**Air-operated gas valve for chip-making tools**

**Who and why**
- Builders of chip-making tools need a two-port, normally closed diaphragm valve for 1/4 in process-gas lines. A leak or a particle can spoil a whole batch of wafers.

**What it must do**
- Open on air and shut by itself when air is lost.
- Carry dry nitrogen, chlorine and hydrogen chloride, from vacuum to 17 bar. Not burst at 150 bar.
- Pass a flow coefficient Cv of at least 0.2.
- Leak no more than 1e-9 mbar l/s of helium, outward or across the seat.
- Keep rubber, grease and threads out of the gas. Wetted metal Ra 0.25 µm or better.
- Work from -23 to 65 °C.
- Let a fitter change the actuator with the body in the line, with nothing to set.
- Show at unpacking which end is the outlet.

**What it must fit**
- Panel: two M5 screws from below on a 25.4 mm circle; port axis 11.2 mm above the panel.
- Both ends: standard 1/4 in female face seal with 9/16-18 nuts, 70.6 mm between sealing beads.
- Air: 1/8 NPT female port; the tool's pilots give 4.2 to 8.2 bar.
- Room: 42 mm wide and 100 mm high above the panel, without the air fitting.
- Mass: 450 g at most.

**Business**
- 8,000 a year.
- Factory cost: 120 US dollars at most.
- We are a precision turned-parts shop. The cleanroom has two assembly benches, so no valve can be adjusted by hand there. The tooling budget covers small, simple tools only.

---

**What the brief comes down to**

Three cases size the valve. Shut, it holds 17 bar with no air. Opening, it has only 4.2 bar of air. Open, its stops and threads bear 8.2 bar.

**Keeping the gas side bare**

1. **The diaphragm lifts itself.** It is a dome 18 mm across and 0.75 mm high. A button holds it down on a seat; released, it springs up. Tying it to the stem would need a joint in the wetted wall, and a return spring below it would stand in the gas. Only body, glands, seat and lower diaphragm are wetted. The price is that the dome must also open against vacuum.

2. **Stroke 0.6 mm.** This leaves a ring gap 0.47 mm high at the seat's 5 mm inner edge: π × 5 × 0.47 = 7.4 mm², or 0.0115 in². Cv is about 0.6 × 38 × 0.0115 = 0.26. A 0.3 mm stroke would leave only about 0.05 mm at the land's outer edge, and a Cv under 0.1.

3. **Two 0.1 mm discs, not one of 0.2.** The button's R45 face reverses a dome of R51. In 301 steel, bending alone gives 193,000 × 0.05 × (1/45 + 1/51.4) / 0.7 = 575 MPa. One disc of 0.2 mm would see 1,150 MPa, too near the strip's 1,400 MPa yield. With stretching and pressure added I estimate under 900 MPa, to be tested. The upper disc has a vent hole, so a crack in the lower one shows outside.

4. **Cobalt alloy for the lower disc, 301 spring steel for the upper.** Damp air can enter whenever the line is opened, and a crack lets chlorine out. Cobalt alloy bears moist chlorine better than 301 but costs several times as much. The upper disc meets no gas, so there the cost aim decides. At about 205,000 MPa the alloy is 6% stiffer, which raises the bending stress to 610 MPa and my estimate to under 960 MPa. Its strip is ordered with a yield of at least 1,400 MPa, like the 301.

**Shutting without air**

5. **Spring of 3.5 mm wire, 24 mm outside, three active coils.** Its rate is 70,000 × 3.5⁴ / (8 × 20.5³ × 3) = 51 N/mm. Compressed from 29.5 to 22.2 mm it gives 370 N, and 420 N at full piston travel. Gas at 17 bar pushes back on about π/12 × (18² + 18 × 7 + 7²) = 131 mm², or 223 N. The remaining 147 N, less what the domes and ring friction take, presses on an 18.8 mm² land: at most 8 MPa, against 1.7 MPa of gas. What the domes and friction leave of it must be measured.

6. **PCTFE seat with a dished land, 5 to 7 mm.** The dish follows the button's crown. With no gas pressure it carries less than 370 / 18.8 = 20 MPa, because the domes take a share.

**Opening on 4.2 bar within 42 mm**

7. **Two pistons in line.** I want 1.3 times the spring's 420 N. One piston would need a bore of 42 mm, the whole width before any wall. Bores of 30 and 32 mm, less stem, rod and nose, give 1,360 mm² and 1,360 × 0.42 = 571 N, in a cylinder 37.3 mm across. A fixed divider separates the stages, and a hollow rod feeds both. The height has room for this.

8. **Aluminium 6061-T6 for the actuator.** Cylinder and cap hold about 25 cm³ of metal. In steel they would add some 130 g and break the mass limit.

**Changing actuators with nothing to set**

9. **The stroke ends in the valve.** The button's flange meets the bonnet after 0.6 mm, while the pistons travel on to 1.0 mm. Actuator tolerances therefore leave the stroke alone. A stop in the actuator would need setting on each valve, and the two cleanroom benches rule that out.

10. **A step in the cylinder catches the pistons** 0.7 mm below their shut position when the actuator is off the valve.

**Sealing to the outside with metal**

11. **A hard bead pinches the disc rims.** An O-ring here would put rubber in the gas. The bonnet's bead is 0.4 mm wide on a mean diameter of 18.4 mm, or 23 mm². About 60 N m on the silvered 23.8 mm thread gives 60 / (0.15 × 0.0238) = 17 kN, so about 700 MPa. The bonnet is therefore age-hardened 17-4PH.

12. **Welded glands.** Each nut is captive between collar and body, so the gland's head must join after the nut is on. With the nut forward, 14 mm of tube is free for the weld head.

**Making 8,000 a year**

- Body: 316L bar, milled, with neck, ledge and seat pocket turned in one chucking; honed and electropolished. A casting's pores would trap gas.
- Glands: turned 316L, electropolished; weld ends thinned from 8.9 to 7.9 mm.
- Port nuts and bonnet nut: sawn 316 hexagon bar, turned, with working threads silvered against galling.
- Bonnet, seat and polyimide button: turned, with faces that set the stroke kept simple to measure.
- Diaphragms: blanked and domed with small press tools; the lower is then electropolished, the upper silvered. The doming tool must allow for each strip's own spring-back.
- Cylinder, cap, pistons and divider: turned and anodised. The bores widen towards the mouth, so one chucking reaches them all.
- Spring: coiled stainless 304 with closed ends.
- Shipping cap: moulded LDPE in a simple tool. It covers the outlet only and so marks it.
- Bought: six O-rings of 1.8 mm cord, in low-temperature nitrile. Plain FKM would stiffen near -20 °C.

**Order of assembly**

1. Slide the nuts onto the body stubs, weld on the glands, clean.
2. Press in the seat and stake the lip over it.
3. Separately, screw the cylinder into the bonnet nut at 30 N m, without threadlocker. Add lower piston, divider and upper piston, with their greased O-rings, then the spring and the cap, with threadlocker. The cap's thread takes hold before the spring does.
4. Lay in both diaphragms, button and bonnet.
5. Hold the actuator open with air, so that its stem stays off the button, then screw it on and torque the nut.
6. Test with helium, fit the shipping cap, double bag.

**Check against the brief**

- Opens on air, shuts without: not yet shown. At 4.2 bar, 571 N against 420 N at full travel leaves 151 N for ring friction and the spring's tolerance. Shutting against 17 bar leaves 147 N for friction, domes and seat. Ring friction must be measured before release. Opening under vacuum is to be tested.
- Air at 8.2 bar: met by calculation. Pistons, spring and air push the cap up with 1,410 × 0.82 = 1,156 N, which is under 5 MPa of shear in its 8.5 mm of engaged thread. The cylinder's 2.5 mm floor, taken as a freely supported disc, sees 1.24 × 0.82 × (15 / 2.5)² = 37 MPa, or about 75 MPa at the stem's hole. 6061-T6 yields at about 275 MPa.
- Dry gases: to be tested. The lower disc is cobalt alloy, because in 301 it would be the weak point if moisture enters.
- 17 bar: to be tested. The spring's 370 N outweighs the gas's 223 N.
- 150 bar: to be tested. The gas lifts the bonnet with 15 × 278 = 4.2 kN, against 17 kN of clamp.
- Cv 0.2: about 0.26 expected, to be tested. The gap over the seat, not the 4 mm passage, limits it.
- Helium leakage and Ra: to be tested.
- No rubber, grease or thread in the gas: met; all lie outside the lower diaphragm, the welds and the face seals.
- -23 to 65 °C: ring grade suits; leakage and ring friction at both ends to be tested.
- Actuator change without setting: met, but refitting needs air on the actuator. The cylinder comes out of the bonnet nut, which the fitter holds with a spanner so that it stays tight. If the nut came off too, the diaphragm seal would open, and a forgotten purge would gas the fitter. The cylinder's hold at 30 N m without threadlocker is to be tested. The line must still be purged first, because a valve without its spring stands open. Diaphragms can be changed too, with the nut off, the line purged and a leak test after, but a worn seat means a new body.
- Outlet shown at unpacking: met by the blue cap. It must come off before the valve is screwed down, because its lip reaches 1.8 mm below the base. The inlet relies on the bags for cleanliness.
- Panel, face-seal and air connections: met; two M5 on a 25.4 mm circle, port axis at 11.2 mm, 9/16-18 nuts, 70.6 mm between beads, 1/8 NPT.
- Width 42 mm: met, 37.3. Height 100 mm: met, 87.4.
- Mass 450 g: met, 385 g calculated.
- 120 dollars: not costed; parts and bench time at 8,000 a year must be priced before release. Stock spring strip, turned aluminium and assembly without setting serve it; the cobalt alloy disc works against it.
- Diaphragm life and the dome's final height, in both alloys, are still to be proved.

design.py (build123d, millimetres) builds the pieces and their assembly, and ends with product, the parts list, where each made piece names the folder of its shop programs. Its other words: bodies: what moves as one, the first standing still; joins: how the copies of a body hold; joints: a tree, each at 0 in the pose drawn; holds_by: the pair that keeps a setting, or hand, or load; loose: taken away before the rest moves; flexible: thin and springy; stops: copies that meet at the end of a range; followers: pushed along until they touch; springs: their two ends; order: each copy with the way it comes from, and how far; show: about six seconds of the product at work; stands: false if it is held, hung or bolted down; mounted: what a wall, door or bench holds; set: formed after fitting; bends: pressed aside as the other moves; part_of: the larger machine; yearly: how many are made in a year; spec: the ratings, loads, sizes and flows of such a product; aside: pushed off its place meanwhile.

FILE: design.py
"""Pneumatic ultrahigh-purity diaphragm valve, 1/4 in, normally closed, with female face-seal ends."""
from math import asin, degrees, radians, tan

from build123d import *


EDGE = 0.3  # broken edge
LEAD_L, LEAD_ANGLE = 0.8, 30  # lead-in for an O-ring
DRILL_POINT = 140
PLAY = 0.1  # comes off every sliding shaft

# Ports: face seal 1/4 female, 9/16-18 UNF
PORT_Z = 11.2
BEAD_X, PORT_BORE = 35.3, 4.6  # 70.6 from bead to bead
BEAD_D, BEAD_H, BEAD_R = 7.85, 0.4, 1.2
HEAD_D, HEAD_L, COLLAR_D, COLLAR_END, TUBE_D = 11.4, 3, 12.65, 4.8, 8.9
PORT_THREAD, PORT_PITCH, PORT_THREAD_L, PORT_CORE = 14.29, 1.411, 10.5, 12.9
NUT_AF, NUT_L, NUT_BORE, NUT_REACH = 19.05, 20.6, 9.1, 12.7
NUT_CORNERS, NUT_TAIL_D, NUT_TAIL_L = 21.5, 17, 3.8
TEST_D, TEST_SINK = 2.3, 3.1  # leak-test hole, in the gasket's plane
INLET_NUT_X, OUTLET_NUT_X, INLET_NUT_TURN, OUTLET_NUT_TURN = 14.2, 15, -4, 8

# Body
BLOCK, BLOCK_H = 26.9, 21.2
PLINTH_D, PLINTH_H = 28, 0.7
NECK_THREAD, NECK_PITCH, NECK_TOP = 23.81, 1.27, 32  # 15/16-20 UNEF
NECK_RELIEF_D, NECK_RELIEF = 22, 2.5
WELD_X, WELD_D, WELD_L = 20, 7.9, 2  # seam; both ends are thinned to weld through and let the nut pass the bead
LEDGE_Z, LEDGE_D, CHAMBER_D, CHAMBER_DEPTH, CHAMBER_ROUND = 29.5, 20.3, 17.2, 1.5, 0.5
ORIFICE, OUTLET_X = 4, 6.5  # risers
MOUNT_THREAD, MOUNT_CORE, MOUNT_CIRCLE, MOUNT_ANGLE, MOUNT_L, MOUNT_DEPTH = 5, 4.2, 25.4, 45, 6.5, 9

# Seat, diaphragms, button and bonnet
SEAT_D, SEAT_H, SEAT_SHOULDER, SEAT_TIGHT, LAND_ID, LAND_OD = 7.8, 3, 2.1, 0.08, 5, 7  # 18 MPa on the land at most
LIP_T, LIP_H = 0.5, 0.45  # staked over the seat's shoulder
DISC_D, DISC_T, DOME_D, DOME_H, DOME_BLEND = 20, 0.1, 18, 0.75, 3
DISC_VENT_D, DISC_VENT_X = 1, 8  # where the diaphragm bends least
STROKE = 0.6  # ends where the button's flange meets the bonnet, whichever actuator is fitted
BUTTON_D, BUTTON_FLANGE_D, BUTTON_FLANGE, BUTTON_ROUND, BUTTON_PROUD = 7, 11, 1.4, 0.5, 0.5
CROWN_R = 45  # the diaphragms roll onto this sphere, and stay under 960 MPa at 17 bar
BONNET_H, BONNET_FLANGE_D, BONNET_FLANGE, BONNET_DISH, BONNET_RECESS_D = 4.3, 22, 1.5, 0.7, 11.6
PINCH_W, PINCH_H, PINCH_ROUND = 0.4, 0.2, 2.5  # sealing bead, pressed on the rims with about 700 MPa
SLOT_W, SLOT_DEPTH, SLOT_X = 2, 0.5, 5.5  # vents the room over the diaphragms to the nut's test hole

# Bonnet nut
UNION_AF, UNION_CORNERS, UNION_D, UNION_TURN = 28.575, 31.2, 28.2, 36
UNION_Z, UNION_H, UNION_HEX = 23.6, 17.8, (3, 15.4)
UNION_CHAMFER = 0.6  # rise of the cones at the hexagon's ends
UNION_CORE, UNION_RELIEF_D = 22.5, 24.2

# Actuator
CYL_D, CYL_H, CYL_ROUND = 37.3, 39.5, 2
CAP_H, CAP_ROUND, SEAM = 6.5, 2, 0.2
FINE_PITCH, FINE_DEPTH, FINE_RELIEF = 1, 0.7, 2  # both actuator threads and their reliefs
SPIGOT_THREAD, SPIGOT_L = 16, 7.2  # M16 x 1
CAP_THREAD, SKIRT_L, CYL_THREAD_L = 34, 11, 12  # M34 x 1; it takes hold before the spring does
REGISTER_D, REGISTER_L, REGISTER_PLAY = 34.4, 1.5, 0.04  # centres the cap on the piston bores
FLOOR, LOWER_BORE, UPPER_BORE, ROD_BORE = 2.5, 30, 32, 8  # together the pistons lift 570 N at 4.2 bar
BORE_LEAD_L, VENT_BORE = 1.1, 30.8  # the lower ring passes its vent untouched, before the lead-in
PISTON_T, AIR_GAP, VENT_GAP = 4.4, 1.5, 2.6
TRAVEL = 1  # of the pistons: the stem lifts clear of the button, so their tolerances leave the stroke alone
REST_D, OVERTRAVEL = 27.5, 0.7  # off the valve, the lower piston lands on a step, with all seals and air holes at work
AIR_BORE, CROSS_D, VENT_D = 2.5, 1.2, 1
SOCKET_D, SOCKET, HUB_D, NOSE_L = 8.5, 1.5, 16, 6.5  # upper piston
CORD, GROOVE_W, GROOVE_DEPTH = 1.8, 2.4, 1.55  # O-rings, squeezed 13%; depth from the bore
RING_BORES = {ROD_BORE: 4.75, LOWER_BORE: 26.5, UPPER_BORE: 28}  # the stock ring for each bore
SPRING_D, SPRING_WIRE, SPRING_COILS, SPRING_FREE = 24, 3.5, 3, 29.5  # 370 N shut, 420 N open
POCKET_D, CAP_ROOF = 25, 2.5
AIR_THREAD, AIR_CORE, AIR_PITCH = 10.13, 8.85, 0.941  # 1/8-27 NPT, ASME B1.20.1: pitch diameter 9.49 at the mouth
AIR_TAPER, AIR_THREAD_L, AIR_DEPTH = 1 / 16, 8.5, 10.5
SPANNER_D, SPANNER_DEPTH, SPANNER_CIRCLE = 3, 2.5, 29.5

# Shipping cap
COVER_X, COVER_L, COVER_MOUTH_D, COVER_END_D = 20.3, 25, 23, 23.8
COVER_LIP_D, COVER_LIP = 26, 1.2
COVER_BORE, COVER_DRAFT = 21.4, 0.5

# Sizes that follow
BASE_Z = COVER_LIP_D / 2 - PORT_Z  # the shipping cap's lip reaches below the body
LEAD = LEAD_L * tan(radians(LEAD_ANGLE))
GLAND_L = BEAD_X - WELD_X
WELD_RAMP = (TUBE_D - WELD_D) / 2
WELD_END = [(WELD_D / 2, 0), (WELD_D / 2, WELD_L), (TUBE_D / 2, WELD_L + WELD_RAMP)]  # radius, way from the seam
NUT_WALL = NUT_L - NUT_REACH - COLLAR_END
SHUT_Z = LEDGE_Z + DOME_H - STROKE  # middle of the diaphragm's underside when shut
LAND_DISH = (LAND_OD**2 - LAND_ID**2) / (8 * CROWN_R)  # the land follows the button's crown
SEAT_TOP = SHUT_Z + LAND_OD**2 / (8 * CROWN_R)
SEAT_Z = SEAT_TOP - SEAT_H
BONNET_Z = LEDGE_Z + 2 * DISC_T
BUTTON_Z = SHUT_Z + 2 * DISC_T
STEM_Z = BONNET_Z + BONNET_H + BUTTON_PROUD
BUTTON_H = STEM_Z - BUTTON_Z
BONNET_RECESS = BUTTON_Z + BUTTON_FLANGE + STROKE - BONNET_Z
UNION_ROOF = BONNET_Z + BONNET_H - UNION_Z
CYL_Z = UNION_Z + UNION_H
CAP_Z = CYL_Z + CYL_H
LOWER_Z = CYL_Z + FLOOR + AIR_GAP
DIVIDER_Z = LOWER_Z + PISTON_T + VENT_GAP
UPPER_Z = DIVIDER_Z + PISTON_T + AIR_GAP
SPRING_Z = UPPER_Z + PISTON_T
SPRING_L = CAP_Z + CAP_H - CAP_ROOF - SPRING_Z
STEM_L = LOWER_Z - STEM_Z
ROD_TOP = UPPER_Z + SOCKET - LOWER_Z
HUB_TOP = CAP_Z - SKIRT_L - TRAVEL - UPPER_Z
NOSE_TOP = HUB_TOP + NOSE_L
ROD_R = (ROD_BORE - PLAY) / 2
RIM_SEAL = PISTON_T / 2  # middles of the O-rings, over their piston's underside
STEM_SEAL = -AIR_GAP - LEAD_L - TRAVEL - RIM_SEAL
ROD_SEAL = DIVIDER_Z - LOWER_Z + (LEAD_L + PISTON_T + OVERTRAVEL - TRAVEL) / 2
NOSE_SEAL = NOSE_TOP - RIM_SEAL
UP = (Align.CENTER, Align.CENTER, Align.MIN)


def section(corners):
    """Half the section of a round piece, from corners (r, z) or (r, z, radius)."""
    with BuildSketch(Plane.XZ) as half:
        with BuildLine():
            Polyline(*[corner[:2] for corner in corners], close=True)
        make_face()
        for r, z, radius in (corner for corner in corners if len(corner) == 3):
            fillet(half.vertices().sort_by_distance((r, z, 0))[0], radius)
    return half.sketch


def band(inner_d, outer_d, z0, z1):
    """Half the section of a plain ring."""
    return section([(inner_d / 2, z0), (outer_d / 2, z0), (outer_d / 2, z1), (inner_d / 2, z1)])


def drilled(d, depth):
    """A blind hole down from z = 0, with the drill's point."""
    point = d / 2 / tan(radians(DRILL_POINT / 2))
    with BuildPart() as hole:
        revolve(section([(0, 0), (d / 2, 0), (d / 2, -depth), (0, -depth - point)]), Axis.Z)
    return hole.part


def seal_groove(bore, z):
    """The groove of an O-ring that runs in this bore."""
    return band(bore - 2 * GROOVE_DEPTH, bore, z - GROOVE_W / 2, z + GROOVE_W / 2)


def rim(bore):
    """The rim of a piston or of the divider, upward."""
    r = (bore - PLAY) / 2
    return [(r - EDGE, 0), (r, EDGE), (r, PISTON_T - EDGE), (r - EDGE, PISTON_T)]


def taper(d, depth):
    """A corner on the air port's cone that is d across at the mouth."""
    return ((d - AIR_TAPER * depth) / 2, CAP_H - depth)


# Each turned contour runs upward along its piece's axis.
PLINTH_TOP = BLOCK_H + PLINTH_H
NECK_FLANK = (NECK_THREAD - NECK_RELIEF_D) / 2
LIP_ROOT = SEAT_Z + SEAT_SHOULDER
LIP_TOP = LIP_ROOT + LIP_H
NECK_OUTSIDE = [(PLINTH_D / 2, BLOCK_H), (PLINTH_D / 2 - PLINTH_H, PLINTH_TOP), (NECK_THREAD / 2, PLINTH_TOP),
                (NECK_THREAD / 2, NECK_TOP - NECK_FLANK), (NECK_RELIEF_D / 2, NECK_TOP)]
NECK_INSIDE = [(ORIFICE / 2, SEAT_Z), (SEAT_D / 2, SEAT_Z), (SEAT_D / 2, LIP_TOP), (SEAT_D / 2 + LIP_T, LIP_TOP),
               (CHAMBER_D / 2, LEDGE_Z), (LEDGE_D / 2, LEDGE_Z), (LEDGE_D / 2, NECK_TOP)]


def make_body(staked=True):
    """The inlet rises through the seat; the outlet falls from the ring channel round it."""
    with BuildPart() as stub:
        root = BLOCK / 2 - WELD_X
        revolve(section([(0, 0), *[(r, -way) for r, way in WELD_END], (TUBE_D / 2, root), (0, root)]), Axis.Z)
    with BuildPart() as body:
        Box(BLOCK, BLOCK, BLOCK_H, align=UP)
        chamfer(body.edges().filter_by_position(Axis.Z, 0, PORT_Z), EDGE)
        revolve(section(NECK_OUTSIDE + NECK_INSIDE[::-1] + [(ORIFICE / 2, BLOCK_H)]), Axis.Z)
        Box(BLOCK, BLOCK, NECK_TOP, align=UP, mode=Mode.INTERSECT)  # the flats cut the plinth
        revolve(band(NECK_RELIEF_D, PLINTH_D, PLINTH_TOP, PLINTH_TOP + NECK_RELIEF), Axis.Z, mode=Mode.SUBTRACT)
        # Ring channel from the seat to the outlet
        inner, outer, floor = SEAT_D / 2 + LIP_T, CHAMBER_D / 2, LEDGE_Z - CHAMBER_DEPTH
        revolve(section([(inner, LEDGE_Z), (inner, floor, CHAMBER_ROUND), (outer, floor, CHAMBER_ROUND), (outer, LEDGE_Z)]),
                Axis.Z, mode=Mode.SUBTRACT)
        for side, elbow in ((-1, 0), (1, OUTLET_X)):  # inlet, outlet
            with Locations(Plane((side * WELD_X, 0, PORT_Z), z_dir=(side, 0, 0))):
                add(stub.part)
                add(drilled(PORT_BORE, WELD_X - elbow), mode=Mode.SUBTRACT)
            with Locations((elbow, 0, PORT_Z)):
                Cylinder(ORIFICE / 2, NECK_TOP, align=UP, mode=Mode.SUBTRACT)
                Sphere(ORIFICE / 2, mode=Mode.SUBTRACT)  # a round elbow leaves no dead end
        with PolarLocations(MOUNT_CIRCLE / 2, 2, MOUNT_ANGLE):
            Cylinder(MOUNT_THREAD / 2, MOUNT_L, align=UP, mode=Mode.SUBTRACT)
            Cylinder(MOUNT_CORE / 2, MOUNT_DEPTH, align=UP, mode=Mode.SUBTRACT)
        if staked:  # the lip leans in onto the seat's shoulder
            r, lean = SEAT_D / 2, LIP_H * (SEAT_D - LAND_OD) / 2 / (SEAT_H - SEAT_SHOULDER)
            revolve(band(SEAT_D, SEAT_D + 2 * LIP_T, LIP_ROOT, LIP_TOP), Axis.Z, mode=Mode.SUBTRACT)
            revolve(section([(r, LIP_ROOT), (r + LIP_T, LIP_ROOT), (r + LIP_T - lean, LIP_TOP), (r - lean, LIP_TOP)]), Axis.Z)
    return body.part


GLAND_OUTSIDE = [*[(r, way - GLAND_L) for r, way in WELD_END], (TUBE_D / 2, -COLLAR_END), (COLLAR_D / 2 - EDGE, -COLLAR_END),
                 (COLLAR_D / 2, EDGE - COLLAR_END), (COLLAR_D / 2, -HEAD_L), (HEAD_D / 2, -HEAD_L),
                 (HEAD_D / 2, -BEAD_H - EDGE), (HEAD_D / 2 - EDGE, -BEAD_H)]


def make_gland():
    with BuildPart() as gland:
        revolve(section(GLAND_OUTSIDE + [(PORT_BORE / 2, -BEAD_H), (PORT_BORE / 2, -GLAND_L)]), Axis.Z)
        with Locations((0, 0, -BEAD_R)):
            Torus(BEAD_D / 2, BEAD_R)
    return gland.part


NUT_FACE_R = NUT_AF / 2 - EDGE
NUT_CHAMFER = (NUT_CORNERS / 2 - NUT_FACE_R) * tan(radians(30))
NUT_OUTSIDE = [(NUT_TAIL_D / 2 - EDGE, 0), (NUT_TAIL_D / 2, EDGE), (NUT_TAIL_D / 2, NUT_TAIL_L), (NUT_FACE_R, NUT_TAIL_L),
               (NUT_CORNERS / 2, NUT_TAIL_L + NUT_CHAMFER), (NUT_CORNERS / 2, NUT_L - NUT_CHAMFER), (NUT_FACE_R, NUT_L)]
NUT_SINK = (PORT_THREAD - PORT_CORE) / 2 + EDGE
NUT_INSIDE = [(NUT_BORE / 2, 0), (NUT_BORE / 2, NUT_WALL - EDGE), (NUT_BORE / 2 + EDGE, NUT_WALL), (PORT_CORE / 2, NUT_WALL),
              (PORT_CORE / 2, NUT_L - NUT_SINK), (PORT_CORE / 2 + NUT_SINK, NUT_L)]


def make_port_nut():
    with BuildPart() as nut:
        with BuildSketch():
            RegularPolygon(NUT_AF / 2, 6, major_radius=False)
        extrude(amount=NUT_L)
        revolve(section(NUT_OUTSIDE + NUT_INSIDE[::-1]), Axis.Z, mode=Mode.INTERSECT)
        with Locations((0, 0, NUT_L)):
            Hole(PORT_THREAD / 2, PORT_THREAD_L)
        with Locations(*[Plane((0, side * NUT_AF / 2, NUT_L - NUT_REACH), z_dir=(0, side, 0)) for side in (-1, 1)]):
            CounterSinkHole(TEST_D / 2, TEST_SINK / 2, NUT_AF / 2, 90)
    return nut.part


SEAT_R = (SEAT_D + SEAT_TIGHT) / 2
SEAT_OUTSIDE = [(SEAT_R - EDGE, 0), (SEAT_R, EDGE), (SEAT_R, SEAT_SHOULDER), (LAND_OD / 2, SEAT_H)]
SEAT_INSIDE = [(ORIFICE / 2, 0), (ORIFICE / 2, SEAT_H - (LAND_ID - ORIFICE) / 2), (LAND_ID / 2, SEAT_H - LAND_DISH)]


def make_seat():
    with BuildPart() as seat:
        revolve(section(SEAT_OUTSIDE + SEAT_INSIDE[::-1]), Axis.Z)
    return seat.part


def dome(lift, rise=DOME_H):
    """Crown, blend and flat rim of a diaphragm, on the layer that lies lift over its underside."""
    span = DOME_D / 2
    both = (span**2 + rise**2) / (2 * rise)  # crown radius plus blend radius
    slope = degrees(asin(span / both))
    with BuildLine() as line:
        CenterArc((0, DOME_BLEND + rise - both), both - DOME_BLEND + lift, 90, -slope)
        CenterArc((span, DOME_BLEND), DOME_BLEND - lift, -90, -slope)
        Line((span, lift), (DISC_D / 2, lift))
    return line.line


def make_diaphragm():
    with BuildPart() as disc:
        with BuildSketch(Plane.XZ):
            with BuildLine():
                add([dome(0), dome(DISC_T)])
                Line((0, DOME_H), (0, DOME_H + DISC_T))
                Line((DISC_D / 2, 0), (DISC_D / 2, DISC_T))
            make_face()
        revolve(axis=Axis.Z)
    return disc.part


def make_support_diaphragm():
    with BuildPart() as disc:
        add(make_diaphragm())
        with Locations((DISC_VENT_X, 0)):
            Hole(DISC_VENT_D / 2)
    return disc.part


BUTTON_R = (BUTTON_D - PLAY) / 2
BUTTON_OUTSIDE = [(BUTTON_FLANGE_D / 2, 0), (BUTTON_FLANGE_D / 2, BUTTON_FLANGE),
                  (BUTTON_R, BUTTON_FLANGE), (BUTTON_R, BUTTON_H - EDGE), (BUTTON_R - EDGE, BUTTON_H)]


def make_button():
    with BuildPart() as button:
        with BuildSketch(Plane.XZ) as half:
            Polygon((0, 0), *BUTTON_OUTSIDE, (0, BUTTON_H), align=None)
            with Locations((0, CROWN_R)):
                Circle(CROWN_R, mode=Mode.INTERSECT)
            fillet(half.vertices().sort_by_distance((BUTTON_FLANGE_D / 2, 0, 0))[0], BUTTON_ROUND)
        revolve(axis=Axis.Z)
    return button.part


BONNET_R = (LEDGE_D - PLAY) / 2
BONNET_OUTSIDE = [(DOME_D / 2 + PINCH_W, 0), (BONNET_R, PINCH_H), (BONNET_R, BONNET_H - BONNET_FLANGE),
                  (BONNET_FLANGE_D / 2, BONNET_H - BONNET_FLANGE), (BONNET_FLANGE_D / 2, BONNET_H - EDGE),
                  (BONNET_FLANGE_D / 2 - EDGE, BONNET_H)]
BONNET_INSIDE = [(DOME_D / 2 - EDGE, 0, PINCH_ROUND), (BONNET_RECESS_D / 2, BONNET_DISH),
                 (BONNET_RECESS_D / 2, BONNET_RECESS), (BUTTON_D / 2 + EDGE, BONNET_RECESS),
                 (BUTTON_D / 2, BONNET_RECESS + EDGE), (BUTTON_D / 2, BONNET_H)]


def make_bonnet():
    """Its hard bead pinches the diaphragms' rims on the ledge; it guides the button and ends its stroke."""
    with BuildPart() as bonnet:
        revolve(section(BONNET_OUTSIDE + BONNET_INSIDE[::-1]), Axis.Z)
        with BuildSketch(Plane.XY.offset(BONNET_H)):
            SlotCenterPoint((BONNET_FLANGE_D / 2, 0), (SLOT_X, 0), SLOT_W)
        extrude(amount=-SLOT_DEPTH, mode=Mode.SUBTRACT)
    return bonnet.part


UNION_OUTSIDE = [(UNION_D / 2 - EDGE, 0), (UNION_D / 2, EDGE), (UNION_D / 2, UNION_HEX[0]),
                 (UNION_CORNERS / 2, UNION_HEX[0] + UNION_CHAMFER), (UNION_CORNERS / 2, UNION_HEX[1] - UNION_CHAMFER),
                 (UNION_D / 2, UNION_HEX[1]), (UNION_D / 2, UNION_H - EDGE), (UNION_D / 2 - EDGE, UNION_H)]
SPIGOT_CORE = SPIGOT_THREAD - FINE_PITCH
UNION_INSIDE = [(UNION_RELIEF_D / 2, 0), (UNION_CORE / 2, (UNION_RELIEF_D - UNION_CORE) / 2), (UNION_CORE / 2, UNION_ROOF),
                (SPIGOT_CORE / 2, UNION_ROOF), (SPIGOT_CORE / 2, UNION_H - FINE_DEPTH), (SPIGOT_CORE / 2 + FINE_DEPTH, UNION_H)]
UNION_TEST_Z = UNION_ROOF - NECK_RELIEF / 2


def make_bonnet_nut():
    with BuildPart() as nut:
        with BuildSketch():
            RegularPolygon(UNION_AF / 2, 6, major_radius=False)
        extrude(amount=UNION_H)
        revolve(section(UNION_OUTSIDE + UNION_INSIDE[::-1]), Axis.Z, mode=Mode.INTERSECT)
        Cylinder(NECK_THREAD / 2, UNION_ROOF, align=UP, mode=Mode.SUBTRACT)
        Cylinder(SPIGOT_THREAD / 2, UNION_H, align=UP, mode=Mode.SUBTRACT)
        revolve(band(UNION_CORE, UNION_RELIEF_D, UNION_ROOF - NECK_RELIEF, UNION_ROOF), Axis.Z, mode=Mode.SUBTRACT)
        with Locations(Plane((0, UNION_AF / 2, UNION_TEST_Z), z_dir=(0, 1, 0))):
            Hole(CROSS_D / 2, UNION_AF / 2)  # leak-test hole for the diaphragm seal
    return nut.part


REST = FLOOR + AIR_GAP - OVERTRAVEL
SHOULDER = DIVIDER_Z - CYL_Z
BORE_TOP = SPRING_Z + TRAVEL - CYL_Z
LEAD_TOP = SHOULDER - VENT_GAP + BORE_LEAD_L
REGISTER_Z = CYL_H - REGISTER_L - SEAM
CAP_CORE = CAP_THREAD - FINE_PITCH
VENTS = (SHOULDER - VENT_D, BORE_TOP + BORE_LEAD_L + VENT_D)  # over the lower piston, and in the spring room
CYL_OUTSIDE = [(SPIGOT_THREAD / 2 - FINE_DEPTH, -SPIGOT_L), (SPIGOT_THREAD / 2, FINE_DEPTH - SPIGOT_L), (SPIGOT_THREAD / 2, 0),
               (CYL_D / 2, 0, CYL_ROUND), (CYL_D / 2, CYL_H - SEAM), (CYL_D / 2 - SEAM, CYL_H)]
CYL_INSIDE = [(ROD_BORE / 2, -SPIGOT_L), (ROD_BORE / 2, FLOOR - LEAD_L), (ROD_BORE / 2 + LEAD, FLOOR),
              (REST_D / 2, FLOOR), (REST_D / 2, REST), (LOWER_BORE / 2, REST),
              (LOWER_BORE / 2, SHOULDER - VENT_GAP), (VENT_BORE / 2, LEAD_TOP), (VENT_BORE / 2, SHOULDER),
              (UPPER_BORE / 2, SHOULDER), (UPPER_BORE / 2, BORE_TOP), (CAP_CORE / 2, BORE_TOP + BORE_LEAD_L),
              (CAP_CORE / 2, REGISTER_Z - FINE_DEPTH), (REGISTER_D / 2, REGISTER_Z),
              (REGISTER_D / 2, CYL_H - SEAM), (REGISTER_D / 2 + SEAM, CYL_H)]


def make_cylinder():
    with BuildPart() as cylinder:
        revolve(section(CYL_OUTSIDE + CYL_INSIDE[::-1]), Axis.Z)
        revolve(band(SPIGOT_THREAD - 2 * FINE_DEPTH, SPIGOT_THREAD, -FINE_RELIEF, 0), Axis.Z, mode=Mode.SUBTRACT)
        with Locations((0, 0, CYL_H)):
            Hole(CAP_THREAD / 2, CYL_THREAD_L)
        with Locations(*[Plane((0, CYL_D / 2, z), z_dir=(0, 1, 0)) for z in VENTS]):
            Hole(VENT_D / 2, CYL_D / 4)
    return cylinder.part


AIR_SINK = (AIR_THREAD + EDGE - AIR_CORE) / 2
REGISTER_R = (REGISTER_D - REGISTER_PLAY) / 2
CAP_OUTSIDE = [(CAP_THREAD / 2 - FINE_DEPTH, -SKIRT_L), (CAP_THREAD / 2, FINE_DEPTH - SKIRT_L),
               (CAP_THREAD / 2, -REGISTER_L), (REGISTER_R, EDGE - REGISTER_L), (REGISTER_R, 0),
               (CYL_D / 2 - SEAM, 0), (CYL_D / 2, SEAM), (CYL_D / 2, CAP_H, CAP_ROUND)]
CAP_INSIDE = [(ROD_BORE / 2 + LEAD, -SKIRT_L), (ROD_BORE / 2, LEAD_L - SKIRT_L), (ROD_BORE / 2, CAP_H - AIR_DEPTH),
              taper(AIR_CORE, AIR_DEPTH), taper(AIR_CORE, AIR_SINK), (AIR_CORE / 2 + AIR_SINK, CAP_H)]


def make_cylinder_cap():
    with BuildPart() as cap:
        revolve(section(CAP_OUTSIDE + CAP_INSIDE[::-1]), Axis.Z)
        revolve(band(CAP_THREAD - 2 * FINE_DEPTH, CAP_THREAD, -REGISTER_L - FINE_RELIEF, -REGISTER_L), Axis.Z, mode=Mode.SUBTRACT)
        revolve(band(HUB_D, POCKET_D, -SKIRT_L, CAP_H - CAP_ROOF), Axis.Z, mode=Mode.SUBTRACT)  # spring pocket
        r, z = taper(AIR_THREAD, AIR_THREAD_L)
        with Locations((0, 0, z)):
            Cone(r, AIR_THREAD / 2, AIR_THREAD_L, align=UP, mode=Mode.SUBTRACT)
        with Locations((0, 0, CAP_H)):
            with PolarLocations(SPANNER_CIRCLE / 2, 2):
                Hole(SPANNER_D / 2, SPANNER_DEPTH)
    return cap.part


LOWER_OUTSIDE = [(ROD_R - EDGE, -STEM_L), (ROD_R, EDGE - STEM_L), (ROD_R, 0), *rim(LOWER_BORE),
                 (ROD_R, PISTON_T), (ROD_R, ROD_TOP - EDGE), (ROD_R - EDGE, ROD_TOP)]
CROSS_HOLES = (-AIR_GAP / 2, UPPER_Z - LOWER_Z - AIR_GAP / 2)  # let the air out under each piston


def make_lower_piston():
    """Its stem stands on the button; its hollow rod carries the upper piston and the air."""
    with BuildPart() as piston:
        revolve(section(LOWER_OUTSIDE + [(0, ROD_TOP), (0, -STEM_L)]), Axis.Z)
        for bore, z in ((ROD_BORE, STEM_SEAL), (LOWER_BORE, RIM_SEAL), (ROD_BORE, ROD_SEAL)):
            revolve(seal_groove(bore, z), Axis.Z, mode=Mode.SUBTRACT)
        with Locations((0, 0, ROD_TOP)):
            Hole(AIR_BORE / 2, ROD_TOP + AIR_GAP)
        with Locations(*[Plane((0, 0, z), z_dir=(1, 0, 0)) for z in CROSS_HOLES]):
            Hole(CROSS_D / 2)
    return piston.part


DIVIDER_INSIDE = [(ROD_BORE / 2 + LEAD, 0), (ROD_BORE / 2, LEAD_L), (ROD_BORE / 2, PISTON_T)]


def make_divider():
    """Sits on the cylinder's shoulder: air stands above it, and the room below is vented."""
    with BuildPart() as divider:
        revolve(section(rim(UPPER_BORE) + DIVIDER_INSIDE[::-1]), Axis.Z)
        revolve(seal_groove(UPPER_BORE, RIM_SEAL), Axis.Z, mode=Mode.SUBTRACT)
    return divider.part


UPPER_OUTSIDE = [*rim(UPPER_BORE), (HUB_D / 2, PISTON_T), (HUB_D / 2, HUB_TOP - EDGE), (HUB_D / 2 - EDGE, HUB_TOP),
                 (ROD_R, HUB_TOP), (ROD_R, NOSE_TOP - EDGE), (ROD_R - EDGE, NOSE_TOP)]


def make_upper_piston():
    """Its nose takes the air from the cap; its hub centres the spring and ends the travel."""
    with BuildPart() as piston:
        revolve(section(UPPER_OUTSIDE + [(AIR_BORE / 2, NOSE_TOP), (AIR_BORE / 2, 0)]), Axis.Z)
        for bore, z in ((UPPER_BORE, RIM_SEAL), (ROD_BORE, NOSE_SEAL)):
            revolve(seal_groove(bore, z), Axis.Z, mode=Mode.SUBTRACT)
        Cylinder(SOCKET_D / 2, SOCKET, align=UP, mode=Mode.SUBTRACT)
    return piston.part


def make_closing_spring():
    with BuildPart() as spring:
        revolve(band(SPRING_D - 2 * SPRING_WIRE, SPRING_D, 0, SPRING_L), Axis.Z)
    return spring.part


COVER_DEPTH = COVER_L - COVER_LIP
COVER_FLOOR_R = COVER_BORE / 2 - COVER_DEPTH * tan(radians(COVER_DRAFT))


def make_shipping_cap():
    """Its skirt stretches over the corners of the outlet nut."""
    with BuildPart() as cap:
        revolve(section([(COVER_BORE / 2, 0), (COVER_MOUTH_D / 2, 0), (COVER_END_D / 2, COVER_DEPTH),
                         (COVER_LIP_D / 2, COVER_DEPTH), (COVER_LIP_D / 2, COVER_L, COVER_LIP / 2), (0, COVER_L),
                         (0, COVER_DEPTH), (COVER_FLOOR_R, COVER_DEPTH, EDGE)]), Axis.Z)
    return cap.part


def make_o_ring(bore):
    """The ring that seals in this bore, stretched onto its groove's root."""
    with BuildPart() as ring:
        Torus((bore + CORD) / 2 - GROOVE_DEPTH, CORD / 2)
    return ring.part


def at(z, x=0):
    """A point of the product, z over the body's base."""
    return (x, 0, BASE_Z + z)


def port(side, x, turn=0):
    """A place on the port axis, facing outward: side -1 is the inlet, 1 the outlet."""
    return Location(at(PORT_Z, side * x), (turn, side * 90, 0))


if __name__ == "__main__":
    gland, port_nut = make_gland(), make_port_nut()
    rod_ring, upper_ring = make_o_ring(ROD_BORE), make_o_ring(UPPER_BORE)
    assembly = Compound(children=[
        Location(at(0)) * make_body(),  # Body-1
        port(-1, BEAD_X) * gland,  # Gland-1
        port(1, BEAD_X) * gland,  # Gland-2
        port(-1, INLET_NUT_X, INLET_NUT_TURN) * port_nut,  # Port nut-1
        port(1, OUTLET_NUT_X, OUTLET_NUT_TURN) * port_nut,  # Port nut-2
        port(1, COVER_X) * make_shipping_cap(),  # Shipping cap-1
        Location(at(SEAT_Z)) * make_seat(),  # Seat-1
        Location(at(LEDGE_Z)) * make_diaphragm(),  # Diaphragm-1
        Location(at(LEDGE_Z + DISC_T)) * make_support_diaphragm(),  # Support diaphragm-1
        Location(at(BUTTON_Z)) * make_button(),  # Button-1
        Location(at(BONNET_Z)) * make_bonnet(),  # Bonnet-1
        Location(at(UNION_Z), (0, 0, UNION_TURN)) * make_bonnet_nut(),  # Bonnet nut-1
        Location(at(CYL_Z)) * make_cylinder(),  # Cylinder-1
        Location(at(LOWER_Z)) * make_lower_piston(),  # Lower piston-1
        Location(at(DIVIDER_Z)) * make_divider(),  # Divider-1
        Location(at(UPPER_Z)) * make_upper_piston(),  # Upper piston-1
        Location(at(SPRING_Z)) * make_closing_spring(),  # Closing spring-1
        Location(at(CAP_Z)) * make_cylinder_cap(),  # Cylinder cap-1
        Location(at(LOWER_Z + RIM_SEAL)) * make_o_ring(LOWER_BORE),  # Lower O-ring-1
        Location(at(DIVIDER_Z + RIM_SEAL)) * upper_ring,  # Upper O-ring-1
        Location(at(UPPER_Z + RIM_SEAL)) * upper_ring,  # Upper O-ring-2
        Location(at(LOWER_Z + STEM_SEAL)) * rod_ring,  # Rod O-ring-1
        Location(at(LOWER_Z + ROD_SEAL)) * rod_ring,  # Rod O-ring-2
        Location(at(UPPER_Z + NOSE_SEAL)) * rod_ring,  # Rod O-ring-3
    ])


def thread(male, d, pitch, z0, z1):
    return {"male": male, "d": d, "pitch": pitch, "from": [0, 0, z0], "to": [0, 0, z1]}


def put(copy, travel, way=(0, 0, 1)):
    return {"put": [copy], "from": list(way), "travel": travel}


NUT_FORWARD = BEAD_X - COLLAR_END - NUT_WALL  # a nut's back face when it bears on the collar
NUTS = ((1, "inlet nut", -1, INLET_NUT_X), (2, "outlet nut", 1, OUTLET_NUT_X))
WETTED = ["Body-1", "Gland-1", "Gland-2", "Seat-1", "Diaphragm-1"]

product = {
    "name": "Pneumatic UHP diaphragm valve, 1/4 in, normally closed",
    "yearly": 8000,
    "pieces": {
        # Twice vacuum melted, cold-drawn bar with a yield of 450 MPa
        "Body": {"folder": "body", "material": "stainless steel 316L", "finish": "stainless steel", "set": True,
                 "threads": [thread(True, NECK_THREAD, NECK_PITCH, PLINTH_TOP + NECK_RELIEF, NECK_TOP)]},
        "Gland": {"folder": "gland", "material": "stainless steel 316L", "finish": "stainless steel"},
        "Port nut": {"folder": "port_nut", "material": "stainless steel 316", "finish": "stainless steel",
                     "threads": [thread(False, PORT_THREAD, PORT_PITCH, NUT_L - PORT_THREAD_L, NUT_L)]},
        "Shipping cap": {"folder": "shipping_cap", "material": "LDPE", "finish": "#0a64c8 plastic", "flexible": True},
        "Seat": {"folder": "seat", "material": "PCTFE", "finish": "white plastic"},
        "Diaphragm": {"folder": "diaphragm", "material": "cobalt alloy R30003", "finish": "stainless steel",
                      "flexible": True},
        "Support diaphragm": {"folder": "support_diaphragm", "material": "stainless spring steel 301", "finish": "silver",
                              "flexible": True},
        "Button": {"folder": "button", "material": "polyimide", "finish": "brown plastic"},
        "Bonnet": {"folder": "bonnet", "material": "stainless steel 17-4PH", "finish": "stainless steel"},
        "Bonnet nut": {"folder": "bonnet_nut", "material": "stainless steel 316", "finish": "stainless steel",
                       "threads": [thread(False, NECK_THREAD, NECK_PITCH, 0, UNION_ROOF - NECK_RELIEF),
                                   thread(False, SPIGOT_THREAD, FINE_PITCH, UNION_ROOF, UNION_H)]},
        "Cylinder": {"folder": "cylinder", "material": "aluminium 6061-T6", "finish": "aluminium",
                     "threads": [thread(True, SPIGOT_THREAD, FINE_PITCH, -SPIGOT_L, -FINE_RELIEF),
                                 thread(False, CAP_THREAD, FINE_PITCH, CYL_H - CYL_THREAD_L, CYL_H)]},
        "Cylinder cap": {"folder": "cylinder_cap", "material": "aluminium 6061-T6", "finish": "aluminium",
                         "threads": [thread(True, CAP_THREAD, FINE_PITCH, -SKIRT_L, -REGISTER_L - FINE_RELIEF),
                                     thread(False, AIR_THREAD, AIR_PITCH, CAP_H - AIR_THREAD_L, CAP_H)]},
        "Lower piston": {"folder": "lower_piston", "material": "aluminium 6061-T6", "finish": "aluminium"},
        "Divider": {"folder": "divider", "material": "aluminium 6061-T6", "finish": "aluminium"},
        "Upper piston": {"folder": "upper_piston", "material": "aluminium 6061-T6", "finish": "aluminium"},
        "Closing spring": {"folder": "closing_spring", "material": "stainless steel 304", "finish": "stainless steel"},
        # Nitrile 70 for -40 C; rings and bores are coated with PFPE grease
        "Lower O-ring": {"bought": f"ORING {RING_BORES[LOWER_BORE]}x{CORD}", "material": "rubber NBR"},
        "Upper O-ring": {"bought": f"ORING {RING_BORES[UPPER_BORE]}x{CORD}", "material": "rubber NBR"},
        "Rod O-ring": {"bought": f"ORING {RING_BORES[ROD_BORE]}x{CORD}", "material": "rubber NBR"},
    },
    "bodies": {
        "valve": ["Body-1"],  # with the diaphragms, whose middles follow the button
        "button": ["Button-1"],
        # The pistons aren't fastened: spring and air press them together, so they move as one
        "pistons": ["Lower piston-1", "Upper piston-1", "Lower O-ring-1", "Upper O-ring-2",
                    "Rod O-ring-1", "Rod O-ring-2", "Rod O-ring-3"],
        "inlet nut": ["Port nut-1"],
        "outlet nut": ["Port nut-2"],
        "shipping cap": ["Shipping cap-1"],
    },
    "joins": [
        ["Gland-1", "Body-1", "weld"],  # orbital butt welds, without filler
        ["Gland-2", "Body-1", "weld"],
        ["Body-1", "Seat-1", "stake"],
        # Bare threads with high-strength threadlocker, tightened to 30 N m. The cylinder is screwed into the bonnet nut
        # to 30 N m without it, and so comes out alone; an air fitting frees at 12
        ["Cylinder cap-1", "Cylinder-1", "glue"],
    ],
    "joints": [
        {"name": "lift", "type": "slide", "on": "valve", "moves": "pistons", "at": at(LOWER_Z), "axis": [0, 0, 1],
         "range": [0, TRAVEL]},
        {"name": "stroke", "type": "slide", "on": "valve", "moves": "button", "at": at(BUTTON_Z), "axis": [0, 0, 1],
         "range": [0, STROKE]},
        *[{"name": name, "type": "turn-slide", "on": "valve", "moves": name, "at": at(PORT_Z, side * x), "axis": [side, 0, 0],
           "range": [BLOCK / 2 - x, NUT_FORWARD - x], "holds_by": "hand"}
          for _, name, side, x in NUTS],
        {"name": "uncap", "type": "slide", "on": "outlet nut", "moves": "shipping cap", "at": at(PORT_Z, COVER_X),
         "axis": [1, 0, 0], "range": [0, COVER_L], "loose": True, "holds_by": ["Shipping cap-1", "Port nut-2"]},
    ],
    "stops": [
        {"joint": "lift", "at": TRAVEL, "between": ["Upper piston-1", "Cylinder cap-1"]},
        {"joint": "stroke", "at": STROKE, "between": ["Button-1", "Bonnet-1"]},
        *[{"joint": f"{name}.slide", "at": end - x, "between": [f"Port nut-{n}", other]}
          for n, name, _, x in NUTS for end, other in ((BLOCK / 2, "Body-1"), (NUT_FORWARD, f"Gland-{n}"))],
    ],
    "followers": [{"joint": "stroke", "between": ["Button-1", "Lower piston-1"], "toward": 1}],  # the diaphragms lift it
    "bends": [["Diaphragm-1", "Button-1"], ["Support diaphragm-1", "Button-1"]],
    "springs": [{"copy": "Closing spring-1", "from": ["valve", at(SPRING_Z + SPRING_L)], "to": ["pistons", at(SPRING_Z)]},
                {"copy": "Support diaphragm-1", "from": ["valve", at(BONNET_Z, DOME_D / 2)], "to": ["button", at(BUTTON_Z)]}],
    "order": [  # threaded pieces are screwed in, and O-rings stretched on, along these straight ways
        {"put": ["Body-1"]},
        # Each nut goes on first, and is held forward against the collar while its gland is welded
        *[put(f"Port nut-{n}", 10, (side, 0, 0)) for n, _, side, _ in NUTS],
        *[{**put(f"Gland-{n}", 35, (side, 0, 0)), "aside": {f"Port nut-{n}": [side * (NUT_FORWARD - x), 0, 0]}}
          for n, _, side, x in NUTS],
        *[put(copy, 10) for copy in ("Seat-1", "Diaphragm-1", "Support diaphragm-1", "Button-1", "Bonnet-1")],
        {"group": "actuator", "steps": [
            {"put": ["Bonnet nut-1"]},
            put("Cylinder-1", 15),
            {"group": "lower piston", "steps": [{"put": ["Lower piston-1"]}, put("Lower O-ring-1", 20),
                                                put("Rod O-ring-1", 10, (0, 0, -1)), put("Rod O-ring-2", 10)]},
            put("@lower piston", 50),
            {"group": "divider", "steps": [{"put": ["Divider-1"]}, put("Upper O-ring-1", 10)]},
            put("@divider", 35),
            {"group": "upper piston", "steps": [{"put": ["Upper piston-1"]}, put("Upper O-ring-2", 25), put("Rod O-ring-3", 10)]},
            put("@upper piston", 30),
            put("Closing spring-1", 25),
            put("Cylinder cap-1", 20)]},
        # Held open with air, and screwed on to 56.5 to 62.1 N m; the nut's greased roof slips, the dry diaphragms don't
        put("@actuator", 20),
        put("Shipping cap-1", 25, (1, 0, 0)),
    ],
    "show": [
        {"move": {"uncap": COVER_L}, "seconds": 1},
        {"move": {"inlet nut.slide": NUT_FORWARD - INLET_NUT_X, "outlet nut.slide": NUT_FORWARD - OUTLET_NUT_X,
                  "inlet nut.turn": 360, "outlet nut.turn": 360}, "seconds": 2},
        *[{"move": {"lift": lift}, "seconds": 0.75} for lift in (TRAVEL, 0, TRAVEL, 0)],
    ],
    "stands": False,
    "mounted": ["Body-1"],
    "part_of": "gas panel of a chip-making tool",
    "spec": {
        "mates": [["Port nut-1", "face seal 1/4 female"], ["Port nut-2", "face seal 1/4 female"],
                  ["Cylinder cap-1", "1/8 NPT"], ["Body-1", "M5"]],
        "vacuum": WETTED, "wetted": WETTED, "meets": ["N2", "Cl2", "HCl"],
        "mbar": 1e-6, "bar": 17, "range_c": [-23, 65], "grams": 385,
        # The narrowest place is the ring gap over the seat: 0.47 high and 7.4 mm2, for a Cv of 0.25 to 0.27
        "flows": [{"of": "nitrogen", "bar": 17, "in": at(PORT_Z, 1 - BEAD_X), "out": at(PORT_Z, BEAD_X - 1),
                   "open": {"lift": TRAVEL}, "shut": {"lift": 0}}],
        "work": [{"drive": "lift", "by": "fluid", "out": "stroke", "travel": STROKE, "rated": 570}],
        "loads": [{"in": "Body-1", "bar": 17}, {"in": "Cylinder-1", "bar": 8.2}],
    },
}
